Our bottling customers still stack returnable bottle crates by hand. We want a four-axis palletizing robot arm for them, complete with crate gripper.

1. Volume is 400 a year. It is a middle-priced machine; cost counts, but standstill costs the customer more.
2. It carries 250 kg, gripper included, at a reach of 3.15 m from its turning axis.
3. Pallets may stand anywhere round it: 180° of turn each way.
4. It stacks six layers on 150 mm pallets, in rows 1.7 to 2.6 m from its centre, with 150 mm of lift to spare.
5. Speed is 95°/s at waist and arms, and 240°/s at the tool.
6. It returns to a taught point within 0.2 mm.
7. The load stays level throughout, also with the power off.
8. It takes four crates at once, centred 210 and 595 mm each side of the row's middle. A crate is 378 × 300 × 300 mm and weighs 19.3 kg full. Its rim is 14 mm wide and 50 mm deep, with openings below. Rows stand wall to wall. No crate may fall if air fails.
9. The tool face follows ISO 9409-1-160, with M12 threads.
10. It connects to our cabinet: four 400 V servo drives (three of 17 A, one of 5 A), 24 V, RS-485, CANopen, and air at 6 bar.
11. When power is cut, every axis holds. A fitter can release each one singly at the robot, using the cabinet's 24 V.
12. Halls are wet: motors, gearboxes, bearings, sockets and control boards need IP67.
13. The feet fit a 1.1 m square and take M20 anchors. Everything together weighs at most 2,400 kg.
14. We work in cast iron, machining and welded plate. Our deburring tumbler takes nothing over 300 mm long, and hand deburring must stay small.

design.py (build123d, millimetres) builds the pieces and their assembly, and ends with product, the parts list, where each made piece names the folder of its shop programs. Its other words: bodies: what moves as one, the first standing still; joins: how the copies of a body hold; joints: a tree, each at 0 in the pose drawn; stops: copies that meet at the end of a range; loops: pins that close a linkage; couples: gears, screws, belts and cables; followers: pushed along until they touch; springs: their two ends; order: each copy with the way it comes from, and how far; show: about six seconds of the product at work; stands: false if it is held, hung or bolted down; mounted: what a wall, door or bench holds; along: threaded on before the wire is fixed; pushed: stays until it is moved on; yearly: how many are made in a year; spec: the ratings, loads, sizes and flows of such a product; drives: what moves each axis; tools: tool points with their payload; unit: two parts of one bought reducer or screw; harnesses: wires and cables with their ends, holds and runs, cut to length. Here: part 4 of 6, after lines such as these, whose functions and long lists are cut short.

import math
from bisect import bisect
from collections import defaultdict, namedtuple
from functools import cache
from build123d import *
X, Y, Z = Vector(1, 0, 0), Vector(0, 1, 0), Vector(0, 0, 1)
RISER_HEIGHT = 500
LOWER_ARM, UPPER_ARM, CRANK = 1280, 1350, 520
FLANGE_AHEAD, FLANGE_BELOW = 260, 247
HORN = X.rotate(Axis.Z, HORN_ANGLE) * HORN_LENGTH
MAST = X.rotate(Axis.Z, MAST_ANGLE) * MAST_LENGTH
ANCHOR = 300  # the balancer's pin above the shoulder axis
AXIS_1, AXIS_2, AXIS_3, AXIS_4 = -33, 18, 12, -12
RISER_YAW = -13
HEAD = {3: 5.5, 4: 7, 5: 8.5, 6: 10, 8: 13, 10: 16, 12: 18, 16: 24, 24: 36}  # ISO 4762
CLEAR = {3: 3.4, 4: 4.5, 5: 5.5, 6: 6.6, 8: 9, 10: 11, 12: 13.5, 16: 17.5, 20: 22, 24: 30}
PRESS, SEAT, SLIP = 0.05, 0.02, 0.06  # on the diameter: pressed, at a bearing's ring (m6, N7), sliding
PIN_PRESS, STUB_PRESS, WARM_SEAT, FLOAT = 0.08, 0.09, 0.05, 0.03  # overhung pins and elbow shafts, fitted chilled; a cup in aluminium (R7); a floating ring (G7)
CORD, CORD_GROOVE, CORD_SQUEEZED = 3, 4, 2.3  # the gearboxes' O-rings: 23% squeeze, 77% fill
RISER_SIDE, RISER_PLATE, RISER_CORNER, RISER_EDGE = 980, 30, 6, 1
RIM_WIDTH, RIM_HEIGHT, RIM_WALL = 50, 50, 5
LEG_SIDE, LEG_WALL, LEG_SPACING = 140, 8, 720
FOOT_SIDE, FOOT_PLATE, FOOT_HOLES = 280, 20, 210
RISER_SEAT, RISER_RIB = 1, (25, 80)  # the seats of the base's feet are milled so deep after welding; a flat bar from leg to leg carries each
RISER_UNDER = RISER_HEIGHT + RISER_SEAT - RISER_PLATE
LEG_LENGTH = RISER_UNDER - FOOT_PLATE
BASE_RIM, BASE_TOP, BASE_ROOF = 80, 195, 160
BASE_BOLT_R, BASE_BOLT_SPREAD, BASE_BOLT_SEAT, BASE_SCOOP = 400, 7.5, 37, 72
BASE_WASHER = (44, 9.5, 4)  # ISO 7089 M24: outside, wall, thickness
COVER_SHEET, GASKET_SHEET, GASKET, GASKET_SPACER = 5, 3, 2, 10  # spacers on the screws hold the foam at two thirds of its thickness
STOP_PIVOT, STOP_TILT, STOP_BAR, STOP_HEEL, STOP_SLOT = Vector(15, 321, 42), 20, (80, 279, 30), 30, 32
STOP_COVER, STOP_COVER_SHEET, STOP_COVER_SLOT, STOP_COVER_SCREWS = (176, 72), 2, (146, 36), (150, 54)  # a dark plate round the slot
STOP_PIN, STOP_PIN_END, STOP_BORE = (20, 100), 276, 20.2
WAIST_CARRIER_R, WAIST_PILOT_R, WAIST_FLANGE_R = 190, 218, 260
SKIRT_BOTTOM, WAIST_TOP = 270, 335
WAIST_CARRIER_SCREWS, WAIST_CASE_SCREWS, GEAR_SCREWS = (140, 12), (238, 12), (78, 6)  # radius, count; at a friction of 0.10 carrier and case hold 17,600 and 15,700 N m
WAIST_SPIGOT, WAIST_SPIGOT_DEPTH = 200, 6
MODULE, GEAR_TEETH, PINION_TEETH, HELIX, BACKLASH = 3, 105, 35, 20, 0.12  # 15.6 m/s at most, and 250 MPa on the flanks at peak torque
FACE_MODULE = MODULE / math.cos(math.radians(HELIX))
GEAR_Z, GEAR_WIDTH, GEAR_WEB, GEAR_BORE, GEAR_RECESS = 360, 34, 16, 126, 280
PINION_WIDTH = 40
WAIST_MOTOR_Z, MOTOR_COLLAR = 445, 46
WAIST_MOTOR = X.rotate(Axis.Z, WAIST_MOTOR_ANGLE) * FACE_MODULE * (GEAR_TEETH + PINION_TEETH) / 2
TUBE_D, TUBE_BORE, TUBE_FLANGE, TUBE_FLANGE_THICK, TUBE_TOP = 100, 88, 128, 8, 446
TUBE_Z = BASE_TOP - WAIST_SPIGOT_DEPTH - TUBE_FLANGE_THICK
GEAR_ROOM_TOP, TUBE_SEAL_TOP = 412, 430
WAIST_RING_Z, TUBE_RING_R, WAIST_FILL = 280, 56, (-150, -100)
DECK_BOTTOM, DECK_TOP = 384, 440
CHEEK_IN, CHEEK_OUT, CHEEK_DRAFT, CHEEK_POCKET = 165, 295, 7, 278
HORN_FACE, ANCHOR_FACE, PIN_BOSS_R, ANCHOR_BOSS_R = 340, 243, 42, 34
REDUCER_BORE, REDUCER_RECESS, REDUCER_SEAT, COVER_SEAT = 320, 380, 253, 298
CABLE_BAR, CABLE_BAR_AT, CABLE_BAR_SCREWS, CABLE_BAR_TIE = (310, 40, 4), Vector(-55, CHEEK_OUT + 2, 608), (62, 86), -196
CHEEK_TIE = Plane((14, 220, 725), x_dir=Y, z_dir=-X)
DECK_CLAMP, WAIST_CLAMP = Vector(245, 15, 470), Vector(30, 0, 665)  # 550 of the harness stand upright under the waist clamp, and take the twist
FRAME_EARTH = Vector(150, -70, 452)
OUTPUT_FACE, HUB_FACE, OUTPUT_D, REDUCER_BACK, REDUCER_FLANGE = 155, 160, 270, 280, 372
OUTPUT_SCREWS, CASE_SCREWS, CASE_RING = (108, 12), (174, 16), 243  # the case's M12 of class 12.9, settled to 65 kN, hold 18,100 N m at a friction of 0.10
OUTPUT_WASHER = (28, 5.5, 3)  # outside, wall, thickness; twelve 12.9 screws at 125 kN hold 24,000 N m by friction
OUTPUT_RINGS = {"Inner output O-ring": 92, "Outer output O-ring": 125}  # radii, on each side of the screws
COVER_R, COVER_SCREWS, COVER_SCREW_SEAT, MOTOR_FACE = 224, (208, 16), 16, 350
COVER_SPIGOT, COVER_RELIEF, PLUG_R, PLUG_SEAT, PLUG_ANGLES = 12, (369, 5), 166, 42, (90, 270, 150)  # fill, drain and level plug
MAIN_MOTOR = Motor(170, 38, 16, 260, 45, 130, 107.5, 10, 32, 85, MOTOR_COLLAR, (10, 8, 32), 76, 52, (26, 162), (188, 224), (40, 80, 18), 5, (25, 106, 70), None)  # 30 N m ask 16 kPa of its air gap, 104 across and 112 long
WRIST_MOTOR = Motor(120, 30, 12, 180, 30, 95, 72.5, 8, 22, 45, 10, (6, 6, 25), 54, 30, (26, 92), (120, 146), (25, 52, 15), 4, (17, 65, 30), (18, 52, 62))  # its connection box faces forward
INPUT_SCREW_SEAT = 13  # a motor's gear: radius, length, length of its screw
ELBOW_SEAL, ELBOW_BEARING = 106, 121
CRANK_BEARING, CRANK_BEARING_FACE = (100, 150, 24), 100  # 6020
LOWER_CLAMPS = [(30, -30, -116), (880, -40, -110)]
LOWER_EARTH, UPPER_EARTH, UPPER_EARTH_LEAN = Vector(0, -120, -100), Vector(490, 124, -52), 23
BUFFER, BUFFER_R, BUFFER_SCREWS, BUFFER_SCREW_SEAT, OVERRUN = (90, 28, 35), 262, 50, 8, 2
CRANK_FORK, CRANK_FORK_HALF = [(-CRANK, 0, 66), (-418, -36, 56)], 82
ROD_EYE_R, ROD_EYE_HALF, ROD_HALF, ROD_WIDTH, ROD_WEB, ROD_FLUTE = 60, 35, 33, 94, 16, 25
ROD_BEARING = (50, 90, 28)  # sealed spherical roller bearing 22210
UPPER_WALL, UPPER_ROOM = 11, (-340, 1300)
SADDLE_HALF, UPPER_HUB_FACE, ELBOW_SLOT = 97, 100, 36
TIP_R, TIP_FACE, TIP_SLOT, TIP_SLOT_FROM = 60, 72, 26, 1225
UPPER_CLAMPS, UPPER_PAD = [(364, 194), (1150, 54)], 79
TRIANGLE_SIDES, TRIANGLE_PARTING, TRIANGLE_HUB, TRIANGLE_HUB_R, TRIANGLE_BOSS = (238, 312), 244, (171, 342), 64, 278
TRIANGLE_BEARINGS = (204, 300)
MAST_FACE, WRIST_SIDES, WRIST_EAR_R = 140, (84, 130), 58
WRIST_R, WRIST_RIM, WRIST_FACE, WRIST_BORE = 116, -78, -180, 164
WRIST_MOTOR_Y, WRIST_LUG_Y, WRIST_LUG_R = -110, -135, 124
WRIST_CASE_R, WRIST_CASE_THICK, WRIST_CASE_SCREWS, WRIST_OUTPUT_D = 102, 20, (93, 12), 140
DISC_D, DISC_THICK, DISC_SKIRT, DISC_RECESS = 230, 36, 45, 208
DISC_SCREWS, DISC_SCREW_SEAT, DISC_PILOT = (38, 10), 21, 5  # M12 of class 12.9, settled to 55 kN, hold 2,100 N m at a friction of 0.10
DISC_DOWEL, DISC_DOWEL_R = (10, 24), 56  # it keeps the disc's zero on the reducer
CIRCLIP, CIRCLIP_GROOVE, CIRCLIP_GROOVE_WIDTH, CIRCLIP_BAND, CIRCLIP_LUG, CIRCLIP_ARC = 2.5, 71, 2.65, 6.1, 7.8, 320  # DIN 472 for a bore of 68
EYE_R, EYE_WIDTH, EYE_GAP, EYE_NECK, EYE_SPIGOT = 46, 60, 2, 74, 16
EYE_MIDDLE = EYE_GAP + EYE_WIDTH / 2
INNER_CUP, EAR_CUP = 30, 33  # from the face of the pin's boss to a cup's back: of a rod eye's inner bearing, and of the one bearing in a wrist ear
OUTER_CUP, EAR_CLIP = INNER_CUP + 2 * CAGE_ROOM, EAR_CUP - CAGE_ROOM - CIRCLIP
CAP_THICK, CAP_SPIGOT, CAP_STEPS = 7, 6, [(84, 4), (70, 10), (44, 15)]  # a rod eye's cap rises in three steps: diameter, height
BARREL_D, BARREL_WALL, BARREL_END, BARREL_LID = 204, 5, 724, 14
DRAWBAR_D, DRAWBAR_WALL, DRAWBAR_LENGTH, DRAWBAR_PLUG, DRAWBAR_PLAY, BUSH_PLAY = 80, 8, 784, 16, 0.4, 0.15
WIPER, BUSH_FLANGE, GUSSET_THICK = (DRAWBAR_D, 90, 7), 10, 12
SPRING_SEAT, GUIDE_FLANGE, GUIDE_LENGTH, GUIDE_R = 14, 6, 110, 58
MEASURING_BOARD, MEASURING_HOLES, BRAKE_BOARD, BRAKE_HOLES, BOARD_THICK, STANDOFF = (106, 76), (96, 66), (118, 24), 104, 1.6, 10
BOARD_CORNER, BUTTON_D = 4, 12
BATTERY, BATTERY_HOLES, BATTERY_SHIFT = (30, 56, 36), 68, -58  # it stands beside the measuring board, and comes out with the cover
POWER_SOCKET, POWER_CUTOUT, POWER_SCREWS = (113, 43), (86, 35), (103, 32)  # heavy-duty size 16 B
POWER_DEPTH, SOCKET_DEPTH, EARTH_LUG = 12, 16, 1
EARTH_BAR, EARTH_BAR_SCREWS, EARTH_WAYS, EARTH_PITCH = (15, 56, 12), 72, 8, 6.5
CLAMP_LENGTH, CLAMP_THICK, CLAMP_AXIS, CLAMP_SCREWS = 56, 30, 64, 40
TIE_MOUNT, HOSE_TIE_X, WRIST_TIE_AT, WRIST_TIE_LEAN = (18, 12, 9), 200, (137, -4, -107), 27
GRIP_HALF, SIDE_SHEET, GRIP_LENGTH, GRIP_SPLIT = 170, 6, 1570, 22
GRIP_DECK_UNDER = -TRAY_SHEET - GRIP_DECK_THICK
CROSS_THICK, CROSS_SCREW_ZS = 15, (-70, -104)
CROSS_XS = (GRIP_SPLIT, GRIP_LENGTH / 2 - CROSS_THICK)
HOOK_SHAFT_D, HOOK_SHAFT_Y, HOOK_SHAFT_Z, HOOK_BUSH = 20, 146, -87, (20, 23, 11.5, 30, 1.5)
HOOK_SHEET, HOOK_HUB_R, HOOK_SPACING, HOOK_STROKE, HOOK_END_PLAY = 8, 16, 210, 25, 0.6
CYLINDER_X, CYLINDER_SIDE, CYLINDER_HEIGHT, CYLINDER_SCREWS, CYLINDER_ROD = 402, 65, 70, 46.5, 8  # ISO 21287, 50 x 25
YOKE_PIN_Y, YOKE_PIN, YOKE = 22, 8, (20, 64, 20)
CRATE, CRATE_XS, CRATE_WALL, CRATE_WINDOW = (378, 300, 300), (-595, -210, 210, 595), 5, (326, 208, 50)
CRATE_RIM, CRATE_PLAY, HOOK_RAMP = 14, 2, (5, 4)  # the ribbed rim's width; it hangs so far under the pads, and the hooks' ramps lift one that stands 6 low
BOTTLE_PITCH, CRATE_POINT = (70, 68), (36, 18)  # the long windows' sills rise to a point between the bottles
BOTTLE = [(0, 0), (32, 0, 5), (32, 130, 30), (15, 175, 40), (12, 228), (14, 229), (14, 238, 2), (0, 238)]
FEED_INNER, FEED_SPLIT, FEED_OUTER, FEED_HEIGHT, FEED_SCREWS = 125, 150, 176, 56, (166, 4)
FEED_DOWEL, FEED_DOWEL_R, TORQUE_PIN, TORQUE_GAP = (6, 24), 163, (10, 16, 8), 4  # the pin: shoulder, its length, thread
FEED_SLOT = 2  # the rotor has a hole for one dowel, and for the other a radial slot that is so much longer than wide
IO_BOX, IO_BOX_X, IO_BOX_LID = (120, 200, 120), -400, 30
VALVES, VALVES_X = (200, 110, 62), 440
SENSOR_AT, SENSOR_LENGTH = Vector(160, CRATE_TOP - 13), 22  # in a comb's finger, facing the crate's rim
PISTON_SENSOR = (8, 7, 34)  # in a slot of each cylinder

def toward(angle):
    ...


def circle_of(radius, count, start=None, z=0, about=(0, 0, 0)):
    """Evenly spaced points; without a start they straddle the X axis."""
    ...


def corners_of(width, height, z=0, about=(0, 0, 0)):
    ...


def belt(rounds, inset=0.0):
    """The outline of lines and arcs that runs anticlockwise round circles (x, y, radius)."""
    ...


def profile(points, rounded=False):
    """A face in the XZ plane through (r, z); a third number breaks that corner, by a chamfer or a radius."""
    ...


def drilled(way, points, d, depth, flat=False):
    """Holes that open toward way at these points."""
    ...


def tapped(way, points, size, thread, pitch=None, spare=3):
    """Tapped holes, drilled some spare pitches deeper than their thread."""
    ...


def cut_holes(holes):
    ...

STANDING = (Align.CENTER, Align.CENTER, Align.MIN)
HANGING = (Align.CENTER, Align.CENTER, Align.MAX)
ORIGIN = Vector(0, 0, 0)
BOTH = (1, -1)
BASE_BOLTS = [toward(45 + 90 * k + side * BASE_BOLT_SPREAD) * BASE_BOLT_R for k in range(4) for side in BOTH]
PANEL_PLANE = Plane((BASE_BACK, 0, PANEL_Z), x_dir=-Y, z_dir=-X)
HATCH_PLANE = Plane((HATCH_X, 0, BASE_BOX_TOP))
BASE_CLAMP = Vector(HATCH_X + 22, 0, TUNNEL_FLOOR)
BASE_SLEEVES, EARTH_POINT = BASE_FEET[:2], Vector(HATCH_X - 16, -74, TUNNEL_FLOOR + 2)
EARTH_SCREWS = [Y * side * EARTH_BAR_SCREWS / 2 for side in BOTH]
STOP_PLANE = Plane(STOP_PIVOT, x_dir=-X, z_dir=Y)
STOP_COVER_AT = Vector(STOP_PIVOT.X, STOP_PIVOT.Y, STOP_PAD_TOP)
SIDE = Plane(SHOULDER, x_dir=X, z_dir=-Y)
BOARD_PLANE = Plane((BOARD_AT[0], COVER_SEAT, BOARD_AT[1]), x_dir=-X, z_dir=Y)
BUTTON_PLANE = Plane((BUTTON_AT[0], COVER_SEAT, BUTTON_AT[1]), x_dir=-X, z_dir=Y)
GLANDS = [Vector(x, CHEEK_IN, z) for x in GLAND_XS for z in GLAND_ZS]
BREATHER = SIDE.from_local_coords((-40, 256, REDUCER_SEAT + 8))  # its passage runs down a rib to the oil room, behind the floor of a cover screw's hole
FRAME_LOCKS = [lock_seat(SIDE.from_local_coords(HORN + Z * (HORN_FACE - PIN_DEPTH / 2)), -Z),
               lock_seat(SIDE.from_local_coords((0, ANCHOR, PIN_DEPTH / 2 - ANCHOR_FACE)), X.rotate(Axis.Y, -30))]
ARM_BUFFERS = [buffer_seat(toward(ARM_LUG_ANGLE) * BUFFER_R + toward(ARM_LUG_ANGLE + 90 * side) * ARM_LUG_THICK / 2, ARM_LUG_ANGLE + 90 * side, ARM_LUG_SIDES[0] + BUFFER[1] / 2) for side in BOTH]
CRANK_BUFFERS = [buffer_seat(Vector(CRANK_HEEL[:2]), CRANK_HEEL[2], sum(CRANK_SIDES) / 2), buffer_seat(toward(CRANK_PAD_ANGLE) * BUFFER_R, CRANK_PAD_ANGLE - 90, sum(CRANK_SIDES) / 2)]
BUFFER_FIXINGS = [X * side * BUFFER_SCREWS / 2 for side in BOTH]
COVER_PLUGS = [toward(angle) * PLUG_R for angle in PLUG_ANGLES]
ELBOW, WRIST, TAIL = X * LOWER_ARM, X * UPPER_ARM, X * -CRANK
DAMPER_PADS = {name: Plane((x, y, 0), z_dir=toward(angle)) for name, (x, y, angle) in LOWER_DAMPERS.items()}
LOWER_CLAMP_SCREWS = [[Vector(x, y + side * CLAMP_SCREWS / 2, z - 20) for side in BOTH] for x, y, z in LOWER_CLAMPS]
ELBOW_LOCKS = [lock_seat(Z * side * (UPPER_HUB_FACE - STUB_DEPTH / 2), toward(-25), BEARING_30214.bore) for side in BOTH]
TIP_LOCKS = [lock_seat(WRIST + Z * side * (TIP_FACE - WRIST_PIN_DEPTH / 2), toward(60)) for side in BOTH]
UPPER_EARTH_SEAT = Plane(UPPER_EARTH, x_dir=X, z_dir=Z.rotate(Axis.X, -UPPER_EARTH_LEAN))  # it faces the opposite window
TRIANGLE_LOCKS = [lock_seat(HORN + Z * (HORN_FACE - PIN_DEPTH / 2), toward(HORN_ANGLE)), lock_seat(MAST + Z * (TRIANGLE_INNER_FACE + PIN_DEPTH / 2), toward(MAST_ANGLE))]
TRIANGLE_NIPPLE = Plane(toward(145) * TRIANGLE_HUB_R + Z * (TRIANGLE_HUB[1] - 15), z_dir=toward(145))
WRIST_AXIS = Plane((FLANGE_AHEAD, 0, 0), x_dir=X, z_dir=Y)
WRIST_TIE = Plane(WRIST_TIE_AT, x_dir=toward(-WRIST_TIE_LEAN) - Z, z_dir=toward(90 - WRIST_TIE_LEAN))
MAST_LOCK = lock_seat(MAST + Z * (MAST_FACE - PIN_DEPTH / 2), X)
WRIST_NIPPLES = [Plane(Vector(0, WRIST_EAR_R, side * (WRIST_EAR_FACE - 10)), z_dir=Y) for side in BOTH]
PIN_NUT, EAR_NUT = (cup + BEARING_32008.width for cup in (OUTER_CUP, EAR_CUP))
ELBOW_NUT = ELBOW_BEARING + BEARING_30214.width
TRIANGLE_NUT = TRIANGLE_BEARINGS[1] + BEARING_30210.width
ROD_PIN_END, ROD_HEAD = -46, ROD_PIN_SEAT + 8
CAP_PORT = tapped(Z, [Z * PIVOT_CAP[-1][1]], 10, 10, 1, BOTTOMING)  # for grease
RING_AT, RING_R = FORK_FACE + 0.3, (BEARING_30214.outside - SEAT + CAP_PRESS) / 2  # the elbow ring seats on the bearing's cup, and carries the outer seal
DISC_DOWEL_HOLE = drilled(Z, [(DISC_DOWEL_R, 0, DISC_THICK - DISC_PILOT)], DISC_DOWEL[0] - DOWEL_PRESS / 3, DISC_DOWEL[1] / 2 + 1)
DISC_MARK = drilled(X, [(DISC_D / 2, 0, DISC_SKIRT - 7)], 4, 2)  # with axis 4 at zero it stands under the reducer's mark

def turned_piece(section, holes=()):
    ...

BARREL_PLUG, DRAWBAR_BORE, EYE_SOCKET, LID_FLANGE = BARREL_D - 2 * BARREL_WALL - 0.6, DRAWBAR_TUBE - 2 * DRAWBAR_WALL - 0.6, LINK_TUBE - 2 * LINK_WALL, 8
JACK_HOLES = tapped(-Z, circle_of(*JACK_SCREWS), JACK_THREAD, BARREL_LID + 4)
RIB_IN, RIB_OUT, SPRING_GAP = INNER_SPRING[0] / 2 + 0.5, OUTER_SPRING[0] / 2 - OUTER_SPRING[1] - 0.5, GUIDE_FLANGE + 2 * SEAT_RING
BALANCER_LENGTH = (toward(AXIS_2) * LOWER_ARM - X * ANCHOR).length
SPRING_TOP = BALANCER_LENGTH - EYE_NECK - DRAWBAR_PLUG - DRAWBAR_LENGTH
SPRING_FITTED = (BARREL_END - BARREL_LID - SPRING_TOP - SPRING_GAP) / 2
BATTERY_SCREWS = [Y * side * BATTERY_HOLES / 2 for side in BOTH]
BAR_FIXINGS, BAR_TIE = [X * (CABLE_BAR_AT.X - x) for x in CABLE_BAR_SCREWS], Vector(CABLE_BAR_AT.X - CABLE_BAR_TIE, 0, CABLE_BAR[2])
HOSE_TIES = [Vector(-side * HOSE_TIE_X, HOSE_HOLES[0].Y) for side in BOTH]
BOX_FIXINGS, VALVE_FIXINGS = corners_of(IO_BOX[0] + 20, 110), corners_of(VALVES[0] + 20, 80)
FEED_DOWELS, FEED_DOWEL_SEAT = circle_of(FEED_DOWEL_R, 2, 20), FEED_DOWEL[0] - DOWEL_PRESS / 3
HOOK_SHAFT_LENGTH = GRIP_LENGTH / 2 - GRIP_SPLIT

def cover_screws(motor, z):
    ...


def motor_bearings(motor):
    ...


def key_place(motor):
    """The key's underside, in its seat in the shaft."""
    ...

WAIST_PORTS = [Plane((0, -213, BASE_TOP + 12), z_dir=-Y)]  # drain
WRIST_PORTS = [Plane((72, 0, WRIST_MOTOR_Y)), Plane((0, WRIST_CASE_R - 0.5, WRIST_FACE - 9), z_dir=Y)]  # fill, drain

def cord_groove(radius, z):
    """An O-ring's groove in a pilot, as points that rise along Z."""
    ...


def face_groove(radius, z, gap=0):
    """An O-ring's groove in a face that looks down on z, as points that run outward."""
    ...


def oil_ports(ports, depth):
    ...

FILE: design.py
def make_waist_carrier():
    r, spigot, flange = WAIST_CARRIER_R, (WAIST_SPIGOT - SLIP) / 2, TUBE_Z + TUBE_FLANGE_THICK
    groove = face_groove(TUBE_RING_R, flange, 0.2)
    section = [(TUBE_D / 2 + 0.5, flange + 0.2), *groove, (spigot, flange + 0.2, 1), (spigot, BASE_TOP), (r, BASE_TOP), (r, 225), (r - 12, 237), (r - 12, 293),
               (r, 305), (r, WAIST_TOP), (68.05, WAIST_TOP), (68.05, 240), (74.05, 234), (74.05, 228), (68.05, 222), (68.05, 213), (TUBE_D / 2 + 0.5, 213)]
    return turned_piece(section, tapped(-Z, circle_of(*WAIST_CARRIER_SCREWS, z=BASE_TOP), 16, 30))


def make_waist_input():
    pilot = (GEAR_BORE - SLIP) / 2
    section = [(52, 215), (68, 215), (68, 222), (74, 228), (74, 234), (68, 240), (68, GEAR_Z - 20), (92, GEAR_Z - 20), (92, GEAR_Z), (pilot, GEAR_Z), (pilot, GEAR_Z + 10, 1), (52, GEAR_Z + 10)]
    return turned_piece(section, tapped(Z, circle_of(*GEAR_SCREWS, z=GEAR_Z), 10, 21))

def make_shoulder_case():
    inner, pilot = OUTPUT_D / 2 + 0.02, (REDUCER_BORE - SLIP) / 2
    section = [(inner, CHEEK_IN + 3), (153, CHEEK_IN + 3, 2), (153, REDUCER_SEAT - 20), (pilot, REDUCER_SEAT - 20, 1), *cord_groove(pilot, CASE_RING), (pilot, REDUCER_SEAT),
               (REDUCER_FLANGE / 2, REDUCER_SEAT), (REDUCER_FLANGE / 2, REDUCER_BACK, 1), (inner, REDUCER_BACK), (inner, 258), (inner - 9, 249), (inner - 9, 199), (inner, 190)]
    return turned_piece(section, drilled(Z, circle_of(*CASE_SCREWS, z=REDUCER_BACK), CLEAR[12], 28))


def make_shoulder_carrier():
    r = (OUTPUT_D - SLIP) / 2
    section = [(0, OUTPUT_FACE), *[p for radius in OUTPUT_RINGS.values() for p in face_groove(radius, OUTPUT_FACE)], (r, OUTPUT_FACE, 1),
               (r, 190), (r - 9, 199), (r - 9, 249), (r, 258), (r, REDUCER_BACK), (25.05, REDUCER_BACK), (25.05, 196), (0, 196)]
    return turned_piece(section, drilled(Z, circle_of(*OUTPUT_SCREWS, z=REDUCER_BACK), 17, REDUCER_BACK - OUTPUT_FACE + 1))


def make_input_gear(motor):
    """A reducer's input gear, keyed on the motor's shaft, in the motor's coordinates."""
    radius, end, floor = motor.gear[0], -motor.collar - motor.gear[1], -motor.shaft_length - 2
    with BuildPart() as gear:
        revolve(profile([(0, end), (radius - 6, end, 1), (radius - 6, floor - 12), (radius, floor - 6), (radius, -motor.collar), (motor.shaft / 2, -motor.collar), (motor.shaft / 2, floor), (0, floor)]), Axis.Z)
        with Locations((0, 0, floor)):
            Box(motor.shaft / 2 + 0.375 * motor.key[1] + 0.3, motor.key[0], motor.shaft_length, align=(Align.MIN, Align.CENTER, Align.MIN), mode=Mode.SUBTRACT)
        cut_holes([*drilled(-Z, [Z * end], CLEAR[motor.screw], floor - end), *drilled(-Z, [Z * end], HEAD[motor.screw] + 1, INPUT_SCREW_SEAT, flat=True)])
    return gear.part


WRIST_OUTPUT = DISC_THICK - DISC_PILOT - FLANGE_BELOW


def make_wrist_case():
    inner, pilot, under = WRIST_OUTPUT_D / 2 + 0.02, (WRIST_BORE - SLIP) / 2, WRIST_FACE - WRIST_CASE_THICK
    section = [(inner, under), (WRIST_CASE_R, under, 1), (WRIST_CASE_R, WRIST_FACE), (pilot, WRIST_FACE), (pilot, WRIST_MOTOR_Y, 1), (WRIST_MOTOR.spigot / 2, WRIST_MOTOR_Y),
               (WRIST_MOTOR.spigot / 2, -134), (inner, -134), (inner, -148), (inner - 5, -153), (inner - 5, -183), (inner, -188)]
    return turned_piece(section, [*drilled(-Z, circle_of(*WRIST_CASE_SCREWS, z=under), CLEAR[8], 21), *tapped(Z, circle_of(WRIST_MOTOR.circle, 4, z=WRIST_MOTOR_Y), 8, 16),
                                  *oil_ports(WRIST_PORTS, 33), *drilled(X, [(WRIST_CASE_R, 0, under + 5)], DISC_MARK[0].d, 2)])


def make_wrist_carrier():
    r = (WRIST_OUTPUT_D - SLIP) / 2
    section = [(0, WRIST_OUTPUT), (r, WRIST_OUTPUT, 1), (r, -188), (r - 5, -183), (r - 5, -153), (r, -148), (r, -136), (17.05, -136), (17.05, -187), (0, -187)]
    return turned_piece(section, [*tapped(-Z, circle_of(*DISC_SCREWS, z=WRIST_OUTPUT), 12, 24), *drilled(-Z, [(DISC_DOWEL_R, 0, WRIST_OUTPUT)], DISC_DOWEL[0] + FLOAT, DISC_DOWEL[1] / 2 + 1)])


# ================================================================ Bought: electrics

def make_trunk_clamp(bore):
    with BuildPart() as clamp:
        Box(CLAMP_THICK, CLAMP_LENGTH, CLAMP_AXIS + 25, align=STANDING)
        with Locations((0, 0, CLAMP_AXIS)):
            Cylinder(bore / 2, CLAMP_THICK, rotation=(0, 90, 0), mode=Mode.SUBTRACT)
        cut_holes(drilled(-Z, [Y * side * CLAMP_SCREWS / 2 for side in BOTH], CLEAR[6], 90))
    return clamp.part


def make_arm_clamp(bore):
    with BuildPart() as clamp:
        with BuildSketch(Plane.YZ):
            add(Face(belt([(-22, 3, 3), (22, 3, 3), (22, 20, 3), (0, CLAMP_AXIS, 16), (-22, 20, 3)])))
            with Locations((0, CLAMP_AXIS)):
                Circle(bore / 2, mode=Mode.SUBTRACT)
        extrude(amount=CLAMP_THICK / 2, both=True)
        cut_holes(tapped(-Z, [Y * side * CLAMP_SCREWS / 2 for side in BOTH], 6, 13))
    return clamp.part


def make_tie_mount():
    with BuildPart() as mount:
        Box(*TIE_MOUNT, align=STANDING)
        with Locations((0, 0, TIE_MOUNT[2] / 2)):
            Box(7, TIE_MOUNT[1], 4, mode=Mode.SUBTRACT)
        Cylinder(3, 10, align=HANGING)
    return mount.part


def make_gland(thread, grip):
    r = thread / 2
    with BuildPart() as gland:
        revolve(profile([(r - 3, -8), (r, -8), (r, 0), (r + 1.5, 0), (r + 1.5, 3 * r, 2), (grip / 2, 3 * r), (grip / 2, 1.5 * r), (r - 3, 1.5 * r)]), Axis.Z)
        with BuildSketch():
            RegularPolygon(r + 2, 6, major_radius=False)
            Circle(r - 3, mode=Mode.SUBTRACT)
        extrude(amount=5)
    return gland.part


EARTH_TERMINALS = [Vector(0, (k - (EARTH_WAYS - 1) / 2) * EARTH_PITCH, EARTH_BAR[2]) for k in range(EARTH_WAYS)]


def make_earth_bar():
    with BuildPart() as bar:
        Box(*EARTH_BAR, align=STANDING)
        Box(EARTH_BAR[0], EARTH_BAR_SCREWS + EARTH_BAR[0], EARTH_LUG, align=STANDING)
        cut_holes([*drilled(-Z, EARTH_SCREWS, CLEAR[6], 2), *drilled(Z, EARTH_TERMINALS, 4.5, 8)])
    return bar.part


def make_power_socket():
    with BuildPart() as socket:
        Box(*POWER_SOCKET, 5, align=STANDING)
        Box(POWER_CUTOUT[0] + 7, POWER_SOCKET[1], 28, align=STANDING)
        Box(POWER_CUTOUT[0] - 3, POWER_CUTOUT[1] - 3, POWER_DEPTH, align=HANGING)
        with Locations((0, 0, 16)):
            Box(POWER_CUTOUT[0] - 2, POWER_CUTOUT[1] - 1, 12, align=STANDING, mode=Mode.SUBTRACT)
        cut_holes(drilled(Z, corners_of(*POWER_SCREWS, 5), CLEAR[4], 6))
    return socket.part


def make_round_socket(thread, bore=0):
    r = thread / 2
    return turned_piece([(bore / 2, -SOCKET_DEPTH), (r, -SOCKET_DEPTH, 0.8), (r, 0), (r + 3, 0), (r + 3, 4), (r - 1, 4), (r - 1, 20, 0.5), (r - 3.5, 20), (r - 3.5, 8), (bore / 2, 8)])


def make_nut(thread, flats, height=3.5):
    with BuildPart() as nut:
        with BuildSketch():
            RegularPolygon(flats / 2, 6, major_radius=False)
            Circle(thread / 2, mode=Mode.SUBTRACT)
        extrude(amount=height)
    return nut.part


def make_standoff():
    return turned_piece([(0, 0), (3.25, 0), (3.25, 1), (2.5, 1), (2.5, STANDOFF), (1.5, STANDOFF), (1.5, STANDOFF - 6), (0, STANDOFF - 6)])


def make_earth_screw():
    with BuildPart() as screw:
        with BuildSketch():
            RegularPolygon(5, 6, major_radius=False)
        extrude(amount=6.6)
        revolve(profile([(0, -12), (3, -12, 0.6), (3, 0), (7.1, 0), (7.1, 1.1), (0, 1.1)]), Axis.Z)
    return screw.part


def make_push_button():
    r, under = BUTTON_D / 2, -COVER_SHEET - STANDOFF
    return turned_piece([(0, under), (r, under, 0.6), (r, 0), (8.5, 0), (8.5, 2, 1), (5, 2), (5, 5, 1), (0, 5)])


def make_battery():
    with BuildPart() as pack:
        Box(*BATTERY, align=STANDING)
        fillet(pack.edges().filter_by(Axis.Y).group_by(Axis.Z)[-1], 8)
        Box(14, 76, 2, align=STANDING)
        cut_holes(drilled(-Z, BATTERY_SCREWS, CLEAR[3], 3))
    return pack.part


# ================================================================ Bought: the gripper's units, and what it carries

FEED_LUG = FLANGE_BELOW + WRIST_LUG_Y
FEED_PORT = Plane((-FEED_SPLIT - 4, 0, FEED_HEIGHT + 16), x_dir=Y, z_dir=(-1, 0, 1.5))


def make_feed_stator():
    """It rides on the rotor's bearing. Its torque arm is a fork that floats on a pin of the wrist housing."""
    with BuildPart() as stator:
        revolve(profile([(FEED_INNER, 4), (FEED_SPLIT, 4), (FEED_SPLIT, 20), (FEED_SPLIT - 4, 24), (FEED_SPLIT, 28), (FEED_SPLIT, FEED_HEIGHT, 1), (FEED_INNER, FEED_HEIGHT)]), Axis.Z)
        with BuildSketch(Plane.YZ.offset(WRIST_LUG_R + TORQUE_GAP)) as fork:
            with Locations((0, FEED_HEIGHT - 4)):
                Rectangle(30, FEED_LUG + 18 - FEED_HEIGHT, align=(Align.CENTER, Align.MIN))
            with Locations((0, FEED_LUG + 15)):
                SlotOverall(50, TORQUE_PIN[0] + 0.5, 90, mode=Mode.SUBTRACT)
            chamfer(fork.vertices().group_by(Axis.Y)[-1], 2)
        extrude(amount=8)
        with Locations(FEED_PORT):
            Box(56, 22, 18, align=HANGING)
    return stator.part


def make_feed_rotor():
    r, (hole, slot) = FEED_SPLIT + 0.05, drilled(-Z, FEED_DOWELS, FEED_DOWEL[0] + SLIP, 10)
    with BuildPart() as rotor:
        revolve(profile([(r, 0), (FEED_OUTER, 0), (FEED_OUTER, 44, 1), (r, 44), (r, 28), (r - 4, 24), (r, 20)]), Axis.Z)
        cut_holes([*drilled(-Z, circle_of(*FEED_SCREWS), CLEAR[6], 45), hole])
        with BuildSketch(Plane(slot.at, x_dir=slot.at, z_dir=Z)):
            SlotCenterToCenter(FEED_SLOT, slot.d)
        extrude(amount=slot.depth, mode=Mode.SUBTRACT)
    return rotor.part


def make_io_box():
    with BuildPart() as box:
        Box(*IO_BOX, align=STANDING)
        fillet(box.edges().filter_by(Axis.Z), 10)
        chamfer(box.edges().group_by(Axis.Z)[-1], 4)
        with BuildSketch(Plane.XZ.offset(IO_BOX[1] / 2 - IO_BOX_LID)):
            Rectangle(IO_BOX[0], 2 * IO_BOX[2])
            RectangleRounded(IO_BOX[0] - 3, 2 * IO_BOX[2] - 3, 7, mode=Mode.SUBTRACT)
        extrude(amount=2, mode=Mode.SUBTRACT)
        Box(IO_BOX[0] + 36, 128, 4, align=STANDING)
        cut_holes(drilled(-Z, BOX_FIXINGS, CLEAR[6], 5))
    return box.part


def make_valve_terminal():
    length, width, height = VALVES
    with BuildPart() as terminal:
        Box(length + 36, width, 4, align=STANDING)
        Box(length, width, height - 22, align=STANDING)
        with Locations((22, 0, 0)), GridLocations(15, 0, 10, 1):
            Box(12, width - 6, height, align=STANDING)
        with Locations((22 - length / 2, -30, 0)):
            Cylinder(20, height + 44, align=STANDING)
        cut_holes(drilled(-Z, VALVE_FIXINGS, CLEAR[6], 5))
    return terminal.part


def make_crate_sensor():
    return turned_piece([(0, -6), (4, -6, 0.5), (4, 0), (6.5, 0), (6.5, 3), (4, 3), (4, SENSOR_LENGTH, 1), (0, SENSOR_LENGTH)])


def make_cylinder_body():
    with BuildPart() as body:
        Box(CYLINDER_SIDE, CYLINDER_SIDE, CYLINDER_HEIGHT, align=STANDING)
        fillet(body.edges().filter_by(Axis.Z), 6)
        with Locations((0, CYLINDER_SIDE / 2, CYLINDER_HEIGHT / 2)):
            Box(*PISTON_SENSOR)
        revolve(profile([(0, 14), (25, 14), (25, 28 + HOOK_STROKE), (8.03, 28 + HOOK_STROKE), (8.03, CYLINDER_HEIGHT), (0, CYLINDER_HEIGHT)]), Axis.Z, mode=Mode.SUBTRACT)
        cut_holes(drilled(-Z, corners_of(CYLINDER_SCREWS, CYLINDER_SCREWS), CLEAR[6], CYLINDER_HEIGHT + 1))
    return body.part


ROD_END = CYLINDER_HEIGHT + CYLINDER_ROD + HOOK_STROKE


def make_cylinder_rod():
    return turned_piece([(0, 14 + HOOK_STROKE), (24.96, 14 + HOOK_STROKE), (24.96, 28 + HOOK_STROKE), (8, 28 + HOOK_STROKE), (8, ROD_END), (0, ROD_END)], tapped(Z, [Z * ROD_END], 10, 18))


def make_hook_bush():
    bore, outside, length, flange, thick = HOOK_BUSH
    return turned_piece([(bore / 2 + 0.04, thick - length), (outside / 2 + 0.03, thick - length), (outside / 2 + 0.03, 0), (flange / 2, 0), (flange / 2, thick), (bore / 2 + 0.04, thick)])


def make_crate():
    length, width, height = CRATE
    with BuildPart() as crate:
        Box(*CRATE, align=HANGING)
        fillet(crate.edges().filter_by(Axis.Z), 14)
        for top, wall, corner in ((0, CRATE_RIM, 8), (-CRATE_WINDOW[2], CRATE_WALL, 14)):
            with BuildSketch(Plane.XY.offset(top)):
                RectangleRounded(length - 2 * wall, width - 2 * wall, corner)
            extrude(amount=12 - height - top, mode=Mode.SUBTRACT)
        for plane, across in ((Plane.XZ, CRATE_WINDOW[0]), (Plane.YZ, width - 100)):
            with BuildSketch(plane), Locations((0, -CRATE_WINDOW[2] - CRATE_WINDOW[1] / 2)):
                RectangleRounded(across, CRATE_WINDOW[1], 20)
                if across == CRATE_WINDOW[0]:
                    with Locations((0, -CRATE_WINDOW[1] / 2)), GridLocations(BOTTLE_PITCH[0], 0, 4, 1):
                        Polygon((-CRATE_POINT[0] / 2, 0), (CRATE_POINT[0] / 2, 0), (0, CRATE_POINT[1]), align=None, mode=Mode.SUBTRACT)
            extrude(amount=length, both=True, mode=Mode.SUBTRACT)
    return crate.part


def make_bottle():
    with BuildPart() as bottle:
        revolve(profile(BOTTLE, rounded=True), Axis.Z)
    return bottle.part


# ================================================================ Where each copy sits, in the order of assembly

FLIP = Rot(180, 0, 0)
RISER_AT = Rot(0, 0, RISER_YAW)
FRAME_AT = Pos(0, 0, RISER_HEIGHT)
BASE_AT = FRAME_AT * Rot(0, 0, -AXIS_1)
SHOULDER_AT = FRAME_AT * SIDE.location
LOWER_AT = SHOULDER_AT * Rot(0, 0, 90 - AXIS_2)
CRANK_AT = SHOULDER_AT * Rot(0, 0, -AXIS_3)
ELBOW_AT = SHOULDER_AT * Pos(toward(90 - AXIS_2) * LOWER_ARM)
UPPER_AT = ELBOW_AT * Rot(0, 0, -AXIS_3)
WRIST_AT = ELBOW_AT * Pos(toward(-AXIS_3) * UPPER_ARM)
ROD_AT = CRANK_AT * Pos(TAIL) * Rot(0, 0, AXIS_3 + 90 - AXIS_2)
REAR_AT = SHOULDER_AT * Pos(HORN + Z * HORN_FACE) * Rot(0, 0, 90 - AXIS_2)
FRONT_AT = WRIST_AT * Pos(MAST + Z * MAST_FACE) * Rot(0, 0, 180 - AXIS_3)
BALANCER_WAY = Y * ANCHOR - toward(90 - AXIS_2) * LOWER_ARM
BALANCER_AT = ELBOW_AT * Rot(0, 0, math.degrees(math.atan2(BALANCER_WAY.Y, BALANCER_WAY.X))) * FLIP * Pos(0, 0, ANCHOR_FACE)
ALONG = Pos(0, 0, EYE_MIDDLE) * Rot(0, 90, 0)  # from an eye's seat to the line of its rod
BARREL_AT = BALANCER_AT * ALONG
SPINDLE_AT = WRIST_AT * WRIST_AXIS.location
FLANGE_AT = SPINDLE_AT * Pos(0, 0, -FLANGE_BELOW)
TOOL_AT = FLANGE_AT * Rot(0, 0, AXIS_4)
DRIVE_AT = {"crank": SHOULDER_AT, "lower arm": SHOULDER_AT * Rot(0, 180, 0)}
MOTOR_AT = {1: FRAME_AT * Pos(WAIST_MOTOR + Z * WAIST_MOTOR_Z) * Rot(0, 0, 180), 2: DRIVE_AT["lower arm"] * Pos(0, 0, MOTOR_FACE),
            3: DRIVE_AT["crank"] * Pos(0, 0, MOTOR_FACE), 4: SPINDLE_AT * Pos(0, 0, WRIST_MOTOR_Y) * Rot(0, 0, 180)}
PANEL_AT, HATCH_AT = (BASE_AT * plane.location * Pos(0, 0, GASKET) for plane in (PANEL_PLANE, HATCH_PLANE))
BOARD_COVER_AT, BUTTONS_AT = (FRAME_AT * plane.location * Pos(0, 0, GASKET) for plane in (BOARD_PLANE, BUTTON_PLANE))
TRUNK_CLAMPS = [BASE_AT * Pos(BASE_CLAMP), FRAME_AT * Plane(WAIST_CLAMP - Y * CLAMP_AXIS, x_dir=Z, z_dir=Y).location, FRAME_AT * Pos(DECK_CLAMP)]
ARM_CLAMPS = [*[LOWER_AT * Pos(*p) for p in LOWER_CLAMPS], *[UPPER_AT * Pos(x, y, UPPER_WALL - 75) for x, y in UPPER_CLAMPS]]
STOP_AT = BASE_AT * STOP_PLANE.location * Rot(0, 0, STOP_TILT)
BAR_AT = FRAME_AT * Plane(CABLE_BAR_AT, x_dir=-X, z_dir=Y).location
EARTHS = {"frame": FRAME_AT * Pos(FRAME_EARTH) * Rot(0, 0, 150), "lower arm": LOWER_AT * Plane(LOWER_EARTH, x_dir=X, z_dir=-Y).location,
          "upper arm": UPPER_AT * UPPER_EARTH_SEAT.location * Rot(0, 0, 150)}  # each wire leaves along X
TIES = {"bar": BAR_AT * Pos(BAR_TIE) * Rot(0, 0, 90), "cheek": FRAME_AT * CHEEK_TIE.location, "wrist": WRIST_AT * WRIST_TIE.location,
        **{name: TOOL_AT * Pos(p + Z * GRIP_DECK_UNDER) * FLIP for name, p in zip(("left", "right"), HOSE_TIES)}}

PLACES, BODIES, JOINS, SCREWS = defaultdict(list), defaultdict(list), [], set()


def up(z):
    return Pos(0, 0, z)


def point(at, *local):
    return list((at * Pos(*local)).position)


def way_of(at, local=Z):
    return list((at * Pos(local)).position - at.position)


def fit(piece, body, places, travel, come=Z, **joins):
    """One step: these copies come from their own direction "come". A keyword names a join, and the copy or step that it is to."""
    places = places if isinstance(places, list) else [places]
    names = [f"{piece}-{len(PLACES[piece]) + k + 1}" for k in range(len(places))]
    PLACES[piece] += places
    BODIES[body] += names
    for kind, to in joins.items():
        others = to["put"] if isinstance(to, dict) else [to]
        JOINS.extend([names[k % len(names)], others[k % len(others)], kind] for k in range(max(len(names), len(others))))
    return {"put": names, "from": way_of(places[0], come), "travel": travel}


def together(*steps):
    return {**steps[0], "put": [name for step in steps for name in step["put"]]}


def by_way_of(step, at, *moves):
    """The step with several straight moves, from its place outward."""
    return {"put": step["put"], "path": [way_of(at, move) for move in moves]}


def aside(name, steps, way, travel):
    return [{"group": name, "steps": steps}, {"put": ["@" + name], "from": list(way), "travel": travel}]


def screws(size, length, body, at, points, turn=Pos()):
    SCREWS.add((size, length))
    return fit(f"Screw M{size}x{length}", body, [at * Pos(*p) * turn for p in points], length + 5)


def locks(body, at, seats, travel=40):
    return [fit("Lock screw", body, at * seat.location, travel) for seat in seats]


def buffers(body, at, seats):
    return [step for seat in seats for step in (fit("Buffer", body, at * seat.location, 20), screws(6, 20, body, at * seat.offset(BUFFER_SCREW_SEAT).location, BUFFER_FIXINGS))]


def taper_bearing(name, at, outer_body, inner_body, housing):
    return together(fit(f"Bearing {name} cup", outer_body, at, 60, press=housing), fit(f"Bearing {name} cone", inner_body, at, 60))


def servo(axis, kind, motor, body, on_shaft=(), lead=None):
    """The motor as it is bought, and its screws. Helical teeth of this lead turn as they slide into mesh."""
    at, rotor, bearings = MOTOR_AT[axis], f"rotor {axis}", [MOTOR_AT[axis] * up(z) for z in motor_bearings(motor)]
    housing, shaft = fit(f"{kind} motor housing", body, at, 100), fit(f"{kind} motor rotor", rotor, at, 100)
    unit = together(housing, shaft, *[fit(f"{kind} motor {part}", body, at, 100) for part in ("stator", "brake", "resolver", "cover")],
                    fit(f"{kind} motor bearing outer ring", body, bearings, 100), fit(f"{kind} motor bearing inner ring", rotor, bearings, 100))
    steps = [unit, screws(motor.cover_screw, motor.cover + 10, body, at, cover_screws(motor, motor.length)),
             fit(f"{kind} motor O-ring", body, at * up(0.75), 100, -Z),
             fit(f"{kind} motor key", rotor, at * key_place(motor).location, 20, press=shaft), *on_shaft]
    group, put = aside(f"motor {axis}", steps, way_of(at), 150)
    if lead:
        put = {**by_way_of(put, at, Z * PINION_WIDTH, Z * 100), "lead": lead, "at": point(at, ORIGIN)}
    return [group, put, screws(motor.screw, 5 * motor.screw // 2 + 5, body, at, circle_of(motor.circle, 4, z=motor.flange))]


def input_gear(piece, axis, motor):
    at, rotor = MOTOR_AT[axis], f"rotor {axis}"
    return [fit(piece, rotor, at, 60, -Z), screws(motor.screw, motor.gear[2], rotor, at, [Z * (INPUT_SCREW_SEAT - motor.collar - motor.gear[1])], FLIP)]


def eye_bearings(at, body, pin_body, eye):
    return [taper_bearing("32008", at * up(OUTER_CUP), body, pin_body, eye), taper_bearing("32008", at * up(INNER_CUP) * FLIP, body, pin_body, eye),
            fit("Pivot seal", body, at * up(EYE_GAP), 20, -Z, press=eye)]


def eye_closed(at, body, pin_body, eye, cap="Pivot cap", nut=PIN_NUT):
    cap_at = at * up(EYE_GAP + EYE_WIDTH)
    steps = [fit("Lock nut KM8", pin_body, at * up(nut), 20), fit(cap, body, cap_at, 15, press=eye)]
    return steps + [fit("Oil plug", body, cap_at * Pos(port.at), 15) for port in CAP_PORT if cap == "Pivot cap"]


def cover(name, gasket, body, at, points, inside=()):
    return [fit(gasket, body, at * up(-GASKET), 20), fit("Gasket spacer", body, [at * Pos(p - Z * GASKET) for p in points], 20),
            *aside(name.lower(), [fit(name, body, at, 20), *inside], way_of(at), 50), screws(6, 16, body, at * up(COVER_SHEET), points)]


def riser():
    spots = [RISER_AT * Pos(p) for p in corners_of(LEG_SPACING, LEG_SPACING)]
    plate = fit("Riser plate", "base", RISER_AT * up(RISER_UNDER), 50)
    rims = [fit("Riser rim", "base", RISER_AT * Rot(0, 0, 90 * k) * Pos(0, (RISER_SIDE - RIM_WIDTH) / 2, RISER_UNDER - RIM_HEIGHT / 2), 60, -Z, weld=plate) for k in range(4)]
    legs = fit("Riser leg", "base", [at * up(FOOT_PLATE) for at in spots], 50, -Z, weld=plate)
    ribs = fit("Riser rib", "base", [RISER_AT * Rot(0, 0, 90 * k) * Pos(0, -LEG_SPACING / 2, RISER_UNDER - RISER_RIB[1] / 2) for k in range(4)], LEG_LENGTH, -Z, weld=plate)
    JOINS.extend([rib, legs["put"][(k + n) % 4], "weld"] for k, rib in enumerate(ribs["put"]) for n in (0, 1))
    return [*aside("riser", [plate, legs, ribs, *rims, fit("Riser foot", "base", spots, 50, -Z, weld=legs)], Z, 100),
            fit("Guide sleeve", "base", [BASE_AT * Pos(p) for p in BASE_SLEEVES], 40, press=plate)]


def waist():
    gearbox = [together(fit("Waist reducer carrier", "base", BASE_AT, 100), fit("Waist reducer case", "frame", FRAME_AT, 100), fit("Waist reducer input", "centre gear", FRAME_AT, 100)),
               fit("Waist O-ring", "frame", FRAME_AT * up(WAIST_RING_Z), 100), fit("Oil plug", "frame", [FRAME_AT * port.location for port in WAIST_PORTS], 20),
               fit("Tube O-ring", "base", BASE_AT * up(TUBE_Z + TUBE_FLANGE_THICK + CORD_SQUEEZED / 2), 20, -Z),
               fit("Centre gear", "centre gear", FRAME_AT * up(GEAR_Z), 50), screws(10, 35, "centre gear", FRAME_AT, circle_of(*GEAR_SCREWS, z=GEAR_Z + GEAR_WEB))]
    foot = [fit("Base", "base", BASE_AT, 100), fit("Cable tube", "base", BASE_AT * up(TUBE_Z), 30),
            fit("Stop cover", "base", BASE_AT * Pos(STOP_COVER_AT), 20), screws(4, 10, "base", BASE_AT, corners_of(*STOP_COVER_SCREWS, STOP_COVER_SHEET, STOP_COVER_AT)),
            fit("Stop bar", "stop bar", STOP_AT * up(-STOP_BAR[2] / 2), 150, Y), fit("Stop pin", "base", STOP_AT * up(STOP_PIN_END - STOP_PIVOT.Y), 130, press="Base-1")]
    turntable = [fit("Frame", "frame", FRAME_AT, 100), fit("Tube seal", "frame", FRAME_AT * up(TUBE_SEAL_TOP) * FLIP, 200, press="Frame-1"),
                 *aside("waist gearbox", gearbox, -Z, 200), screws(12, 45, "frame", FRAME_AT, circle_of(*WAIST_CASE_SCREWS, z=SKIRT_BOTTOM - 22), FLIP),
                 *aside("foot", foot, -Z, 300), screws(16, 60, "base", BASE_AT, circle_of(*WAIST_CARRIER_SCREWS, z=BASE_ROOF), FLIP)]
    pinion_at = MOTOR_AT[1] * up(-MAIN_MOTOR.collar) * FLIP
    pinion = [fit("Pinion", "rotor 1", pinion_at, 50), fit("Pinion washer", "rotor 1", pinion_at * up(PINION_WIDTH), 10), screws(10, 25, "rotor 1", pinion_at, [Z * (PINION_WIDTH + 4)])]
    seat = BASE_AT * up(BASE_BOLT_SEAT)
    bolts = [by_way_of(step, BASE_AT, Z * 220, pair[0]) for pair in zip(BASE_BOLTS[::2], BASE_BOLTS[1::2])
             for step in (fit("Washer M24", "base", [seat * Pos(p) for p in pair], 0), screws(24, 70, "base", seat * up(BASE_WASHER[2]), pair))]
    return [*aside("turntable", turntable, Z, 100), *bolts,
            *[step for at, body in zip(TRUNK_CLAMPS, ("base", "frame", "frame")) for step in (
                fit("Trunk clamp", body, at, 170, X if at is TRUNK_CLAMPS[1] else Z), screws(6, 100, body, at * up(CLAMP_AXIS + 25), [Y * side * CLAMP_SCREWS / 2 for side in BOTH]))],
            fit("Cable gland", "frame", [FRAME_AT * Location(p, (90, 0, 0)) for p in GLANDS], 15),
            fit("Cable bar", "frame", BAR_AT, 30), screws(6, 16, "frame", BAR_AT * up(CABLE_BAR[2]), BAR_FIXINGS), *[fit("Tie mount", "frame", TIES[name], 15) for name in ("bar", "cheek")],
            *servo(1, "Main", MAIN_MOTOR, "frame", pinion, math.pi * FACE_MODULE * PINION_TEETH / math.tan(math.radians(HELIX))),
            fit("Waist fill plug", "frame", FRAME_AT * Pos(*WAIST_FILL, DECK_TOP), 20)]


def shoulder_drive(axis, link, link_at):
    at = DRIVE_AT[link]
    cover_at = at * up(COVER_SEAT)
    reducer = [together(fit("Shoulder reducer case", "frame", at, 170), fit("Shoulder reducer carrier", link, link_at, 170)), fit("Reducer O-ring", "frame", at * up(CASE_RING), 100, -Z),
               *[fit(name, link, link_at * up(OUTPUT_FACE + CORD_SQUEEZED / 2), 20, -Z) for name in OUTPUT_RINGS]]
    outputs = circle_of(*OUTPUT_SCREWS, z=REDUCER_BACK)
    return [*aside(f"reducer {axis}", reducer, way_of(at), 170), screws(12, 50, "frame", at, circle_of(*CASE_SCREWS, z=REDUCER_BACK)),
            fit("Washer M16", link, [link_at * Pos(p) for p in outputs], 30), screws(16, 160, link, link_at * up(OUTPUT_WASHER[2]), outputs),
            fit("Cover O-ring", "frame", cover_at * up(-CORD_SQUEEZED / 2), 20), fit("Gearbox cover", "frame", cover_at, 60),
            screws(10, 35, "frame", cover_at, circle_of(*COVER_SCREWS, z=COVER_SCREW_SEAT)),
            *[fit(plug, "frame", cover_at * Pos(p + Z * PLUG_SEAT), 20) for plug, p in zip(("Fill plug", "Drain plug", "Fill plug"), COVER_PLUGS)],
            *servo(axis, "Main", MAIN_MOTOR, "frame", input_gear("Shoulder reducer input", axis, MAIN_MOTOR))]


def shoulder():
    bearing_at = LOWER_AT * up(CRANK_BEARING_FACE - CRANK_BEARING[2])
    crank = [fit("Crank", "crank", CRANK_AT, 60), *buffers("crank", CRANK_AT, CRANK_BUFFERS),
             together(fit("Crank bearing outer ring", "lower arm", bearing_at, 40, -Z), fit("Crank bearing inner ring", "crank", bearing_at, 40, press="Crank-1"))]
    arm = [fit("Lower arm", "lower arm", LOWER_AT, 100),
           by_way_of(fit("Arm clamp", "lower arm", ARM_CLAMPS[0], 0), LOWER_AT, Z * 20, X * -300), screws(6, 30, "lower arm", LOWER_AT, LOWER_CLAMP_SCREWS[0], FLIP),
           *[fit(name, "lower arm", LOWER_AT * pad.location, 20) for name, pad in DAMPER_PADS.items()], *buffers("lower arm", LOWER_AT, ARM_BUFFERS),
           *aside("crank", crank, way_of(CRANK_AT), 60)]
    return [*aside("lower arm", arm, way_of(SHOULDER_AT, toward(26)), 1000), *shoulder_drive(2, "lower arm", LOWER_AT * FLIP), *shoulder_drive(3, "crank", CRANK_AT),
            fit("Breather", "frame", FRAME_AT * Pos(BREATHER), 20)]

def elbow():
    steps = [fit("Upper arm", "upper arm", UPPER_AT, 300, toward(90 - AXIS_2 + AXIS_3))]
    for shaft, at in (("Right elbow shaft", UPPER_AT), ("Left elbow shaft", UPPER_AT * FLIP)):
        steps += [fit(shaft, "upper arm", at, 150, press="Upper arm-1"), fit("Elbow seal", "lower arm", at * up(ELBOW_SEAL), 250, press="Lower arm-1"),
                  {**taper_bearing("30214", at * up(ELBOW_BEARING), "lower arm", "upper arm", "Lower arm-1"), "travel": 250},
                  fit("Lock nut KM14", "upper arm", at * up(ELBOW_NUT), 200), fit("Elbow ring", "lower arm", at * up(RING_AT), 200, press="Lower arm-1")]
        steps.append(fit("Elbow outer seal", "lower arm", at * up(RING_AT + CAP_THICK) * FLIP, 200, -Z, press=steps[-1]))
    return steps + locks("upper arm", UPPER_AT, ELBOW_LOCKS, 80)


def drive_rod():
    ends = [(ROD_AT, "crank", "Crank-1", CRANK_FORK_HALF), (ROD_AT * Pos(ELBOW), "upper arm", "Upper arm-1", SADDLE_HALF)]
    rod, pins = [fit("Drive rod", "drive rod", ROD_AT, 100)], []
    for at, body, fork, half in ends:
        seat = at * up(-ROD_BEARING[2] / 2)
        rod.append(together(fit("Rod bearing outer ring", "drive rod", seat, 60, press="Drive rod-1"), fit("Rod bearing inner ring", body, seat, 60)))
        rod += [fit("Thrust washer", "drive rod", side * up(ROD_EYE_HALF), 20, press="Drive rod-1") for side in (at, at * FLIP)]
        pins += [by_way_of(fit("Rod pin", body, at, 0, press=fork), CRANK_AT, Z * (half - ROD_PIN_END + 2), X * -200), fit("Rod sleeve", body, at * FLIP, 100),
                 screws(12, 35, body, at * FLIP, [Z * (ROD_HEAD - 18)])]
    return [*aside("drive rod", rod, way_of(CRANK_AT, -X), 200), *pins]


def wrist():
    tool_at = SPINDLE_AT * Rot(0, 0, AXIS_4)
    ears = [WRIST_AT * side * up(TIP_FACE) for side in (Pos(), FLIP)]
    disc = [fit("Tool disc", "tool", TOOL_AT, 30), fit("Disc dowel", "tool", TOOL_AT * Pos(DISC_DOWEL_HOLE[0].at - Z * DISC_DOWEL[1] / 2), 30, press="Tool disc-1")]
    bench = [fit("Wrist housing", "wrist", WRIST_AT, 100), fit("Link pin", "wrist", FRONT_AT, 60, press="Wrist housing-1"), *locks("wrist", WRIST_AT, [MAST_LOCK]),
             fit("Tie mount", "wrist", TIES["wrist"], 15), fit("Grease nipple", "wrist", [WRIST_AT * nipple.location for nipple in WRIST_NIPPLES], 15),
             together(fit("Wrist reducer case", "wrist", SPINDLE_AT, 100, -Z), fit("Wrist reducer carrier", "tool", tool_at, 100)),
             *[fit("Oil plug", "wrist", SPINDLE_AT * port.location, 20) for port in WRIST_PORTS],
             screws(8, 40, "wrist", SPINDLE_AT, circle_of(*WRIST_CASE_SCREWS, z=WRIST_FACE - WRIST_CASE_THICK), FLIP),
             *servo(4, "Wrist", WRIST_MOTOR, "wrist", input_gear("Wrist reducer input", 4, WRIST_MOTOR)),
             *aside("tool disc", disc, -Z, 30), screws(12, 30, "tool", TOOL_AT, circle_of(*DISC_SCREWS, z=DISC_SCREW_SEAT), FLIP)]
    steps = aside("wrist", bench, way_of(UPPER_AT, X), 200)
    for at in ears:
        steps += [fit("Wrist pin", "upper arm", at, 120, press="Upper arm-1"), fit("Pivot seal", "wrist", at * up(EYE_GAP + 0.5), 80, press="Wrist housing-1"),
                  fit("Circlip", "wrist", at * up(EAR_CLIP), 45, snap="Wrist housing-1"), fit("Cup spacer", "wrist", at * up(EAR_CLIP + CIRCLIP), 45),
                  taper_bearing("32008", at * up(EAR_CUP), "wrist", "upper arm", "Wrist housing-1"), *eye_closed(at, "wrist", "upper arm", "Wrist housing-1", "Wrist cap", EAR_NUT)]
    return steps + locks("upper arm", UPPER_AT, TIP_LOCKS, 60)


def levelling_rod(piece, body, ends):
    """Steps that weld the rod, whose eyes are then bored parallel at the arm's length; and for each eye, steps that fit its bearings and steps that close it."""
    tube = fit(piece, body, ends[0][0] * ALONG * up(EYE_NECK), 100)
    eyes = [fit("Rod eye", body, at * up(EYE_MIDDLE), 30, -X, weld=tube) for at, _ in ends]
    return [tube, *eyes], *([steps(at, body, pin_body, eye) for (at, pin_body), eye in zip(ends, eyes)] for steps in (eye_bearings, eye_closed))


def levelling():
    rear_top, front_top = REAR_AT * Pos(ELBOW) * Rot(0, 0, 180), FRONT_AT * Pos(WRIST + Z * 2 * EYE_MIDDLE) * Rot(0, 180, 0)
    front, (mast_eye, (outer, *inner)), (close_mast, (nut, *cap)) = levelling_rod("Front levelling rod", "front rod", [(FRONT_AT, "wrist"), (front_top, "triangle")])
    rear, rear_eyes, close_rear = levelling_rod("Rear levelling rod", "rear rod", [(REAR_AT, "frame"), (rear_top, "triangle")])
    rear_pin, front_pin = (fit("Link pin", "triangle", at, 80, come, press="Triangle-1") for at, come in ((rear_top, Z), (front_top, -Z)))
    # The front rod's upper eye is built on the bench: the pin is pressed into the inner cone against a tube through the open eye, and the outer bearing follows.
    # The ram then bears on the pin's nose and sinks its shank into the triangle, so no pressing force passes the rollers.
    link = [fit("Triangle", "triangle", ELBOW_AT, 100), rear_pin, *aside("front rod", [*front, *mast_eye, *inner, front_pin, outer, nut], Y, 100), *cap,
            *locks("triangle", ELBOW_AT, TRIANGLE_LOCKS), fit("Grease nipple", "triangle", ELBOW_AT * TRIANGLE_NIPPLE.location, 15),
            taper_bearing("30210", ELBOW_AT * up(TRIANGLE_BEARINGS[0]) * FLIP, "triangle", "upper arm", "Triangle-1"),
            taper_bearing("30210", ELBOW_AT * up(TRIANGLE_BEARINGS[1]), "triangle", "upper arm", "Triangle-1"),
            fit("Triangle seal", "triangle", ELBOW_AT * up(TRIANGLE_HUB[0]), 30, -Z, press="Triangle-1")]
    return [fit("Link pin", "frame", REAR_AT, 60, press="Frame-1"), *locks("frame", FRAME_AT, FRAME_LOCKS[:1]), *aside("triangle", link, -Y, 200),
            fit("Lock nut KM10", "upper arm", ELBOW_AT * up(TRIANGLE_NUT), 30), fit("Triangle cap", "triangle", ELBOW_AT * up(TRIANGLE_HUB[1]), 15, press="Triangle-1"),
            *close_mast, *aside("rear rod", sum(rear_eyes, rear), -Y, 100), *sum(close_rear, [])]


SPRING_STARTS = (SPRING_TOP, SPRING_TOP + SPRING_FITTED + SPRING_GAP)


def balancer():
    at, low = BARREL_AT, BALANCER_AT * Pos(BALANCER_LENGTH, 0, 0) * Rot(0, 0, 180)
    bar = fit("Drawbar", "drawbar", at * up(SPRING_TOP), 100)
    packs = [[fit(spring, "spring guide", at * up(z), 800) for spring in ("Inner spring", "Outer spring")] for z in SPRING_STARTS]
    guide_at = at * up(SPRING_STARTS[1] - SPRING_GAP / 2)
    guide = [fit("Spring guide", "spring guide", guide_at, 60), *[fit("Spring seat ring", "spring guide", guide_at * side * up(GUIDE_FLANGE / 2), 60) for side in (Pos(), FLIP)]]
    pack = [bar, fit("Spring plate", "drawbar", at * up(SPRING_TOP - SPRING_SEAT), 30, -Z, weld=bar), *packs[0],
            *aside("spring guide", guide, way_of(at), 600), *packs[1]]
    barrel = fit("Barrel", "barrel", at * up(EYE_NECK + LID_FLANGE), 100)
    head = fit("Barrel head", "barrel", at * up(EYE_NECK), 30, -Z, weld=barrel)
    top_eye = fit("Rod eye", "barrel", BALANCER_AT * up(EYE_MIDDLE), 30, -X, weld=head)
    gussets = [fit("Barrel gusset", "barrel", BALANCER_AT * up(EYE_MIDDLE) * side * up(-GUSSET_THICK / 2), 80, Y, weld=together(head, top_eye)) for side in (Pos(), FLIP)]
    foot = fit("Barrel foot", "barrel", at * up(BARREL_END) * FLIP, 30, -Z, weld=barrel)
    bush = fit("Drawbar bush", "barrel", at * up(BARREL_END) * FLIP, 40, -Z, press=foot)
    wiper = fit("Drawbar wiper", "barrel", at * up(BARREL_END + BUSH_FLANGE - WIPER[2]), 250, press=bush)
    end = fit("Drawbar end", "drawbar", at * up(BALANCER_LENGTH - EYE_NECK) * FLIP, 30, -Z, weld=bar)
    low_eye = fit("Rod eye", "drawbar", low * up(EYE_MIDDLE), 30, -X, weld=end)
    # Each eye is welded to its end of the unit first, and bored square to that end's register
    unit = [barrel, foot, bush, *aside("spring pack", pack, way_of(at, -Z), DRAWBAR_LENGTH + 60), wiper,
            *aside("drawbar eye", [end, low_eye], way_of(at), 30), *aside("barrel eye", [head, top_eye, *gussets], way_of(at, -Z), 30),
            *eye_bearings(BALANCER_AT, "barrel", "upper arm", top_eye), *eye_bearings(low, "drawbar", "frame", low_eye)]
    return [fit("Link pin", "frame", low, 60, press="Frame-1"), *locks("frame", FRAME_AT, FRAME_LOCKS[1:]), *aside("balancer", unit, Y, 100),
            *eye_closed(BALANCER_AT, "barrel", "upper arm", top_eye), *eye_closed(low, "drawbar", "frame", low_eye),
            fit("Jack plug", "barrel", [at * Pos(hole.at + Z * EYE_NECK) * FLIP for hole in JACK_HOLES], 20)]


HALVES = {"left": -1, "right": 1}
HOOK_SETS = {f"{half} {name} hooks": (half, TOOL_AT * Pos(end * CYLINDER_X, 0, 0) * Rot(0, 0, 90 - 90 * side), end * side)
             for half, end in HALVES.items() for name, side in (("far", 1), ("near", -1))}
ON_EDGE = Plane.YZ.location


def hook_set(body, at, outward):
    """A shaft with its four hooks, its lever and two collars; outward is the sign of X toward the gripper's end."""
    def on_shaft(x, thickness):
        return at * Pos(outward * (x - CYLINDER_X) - thickness / 2, HOOK_SHAFT_Y, HOOK_SHAFT_Z) * ON_EDGE

    shaft = fit("Hook shaft", body, on_shaft(GRIP_SPLIT + HOOK_SHAFT_LENGTH / 2, HOOK_SHAFT_LENGTH), 100)
    steps = [shaft, fit("Hook lever", body, on_shaft(CYLINDER_X + outward * (YOKE[0] + HOOK_SHEET + 2) / 2, HOOK_SHEET), 450, weld=shaft)]
    for x in sorted((x + side * HOOK_SPACING / 2 for x in CRATE_XS[2:] for side in BOTH), key=lambda x: abs(x - CYLINDER_X)):
        steps.append(fit("Hook", body, on_shaft(x, HOOK_SHEET), 350, Z * math.copysign(1, outward * (x - CYLINDER_X)), weld=shaft))
    for face, side in ((CROSS_XS[0] + CROSS_THICK, -1), (CROSS_XS[1], 1)):
        steps.append(fit("Shaft collar", body, on_shaft(face - side * (HOOK_BUSH[4] + HOOK_END_PLAY + HOOK_SHEET / 2), HOOK_SHEET), 40, Z * side * outward, weld=shaft))
    return aside(body, steps, way_of(at, X * outward), 40)
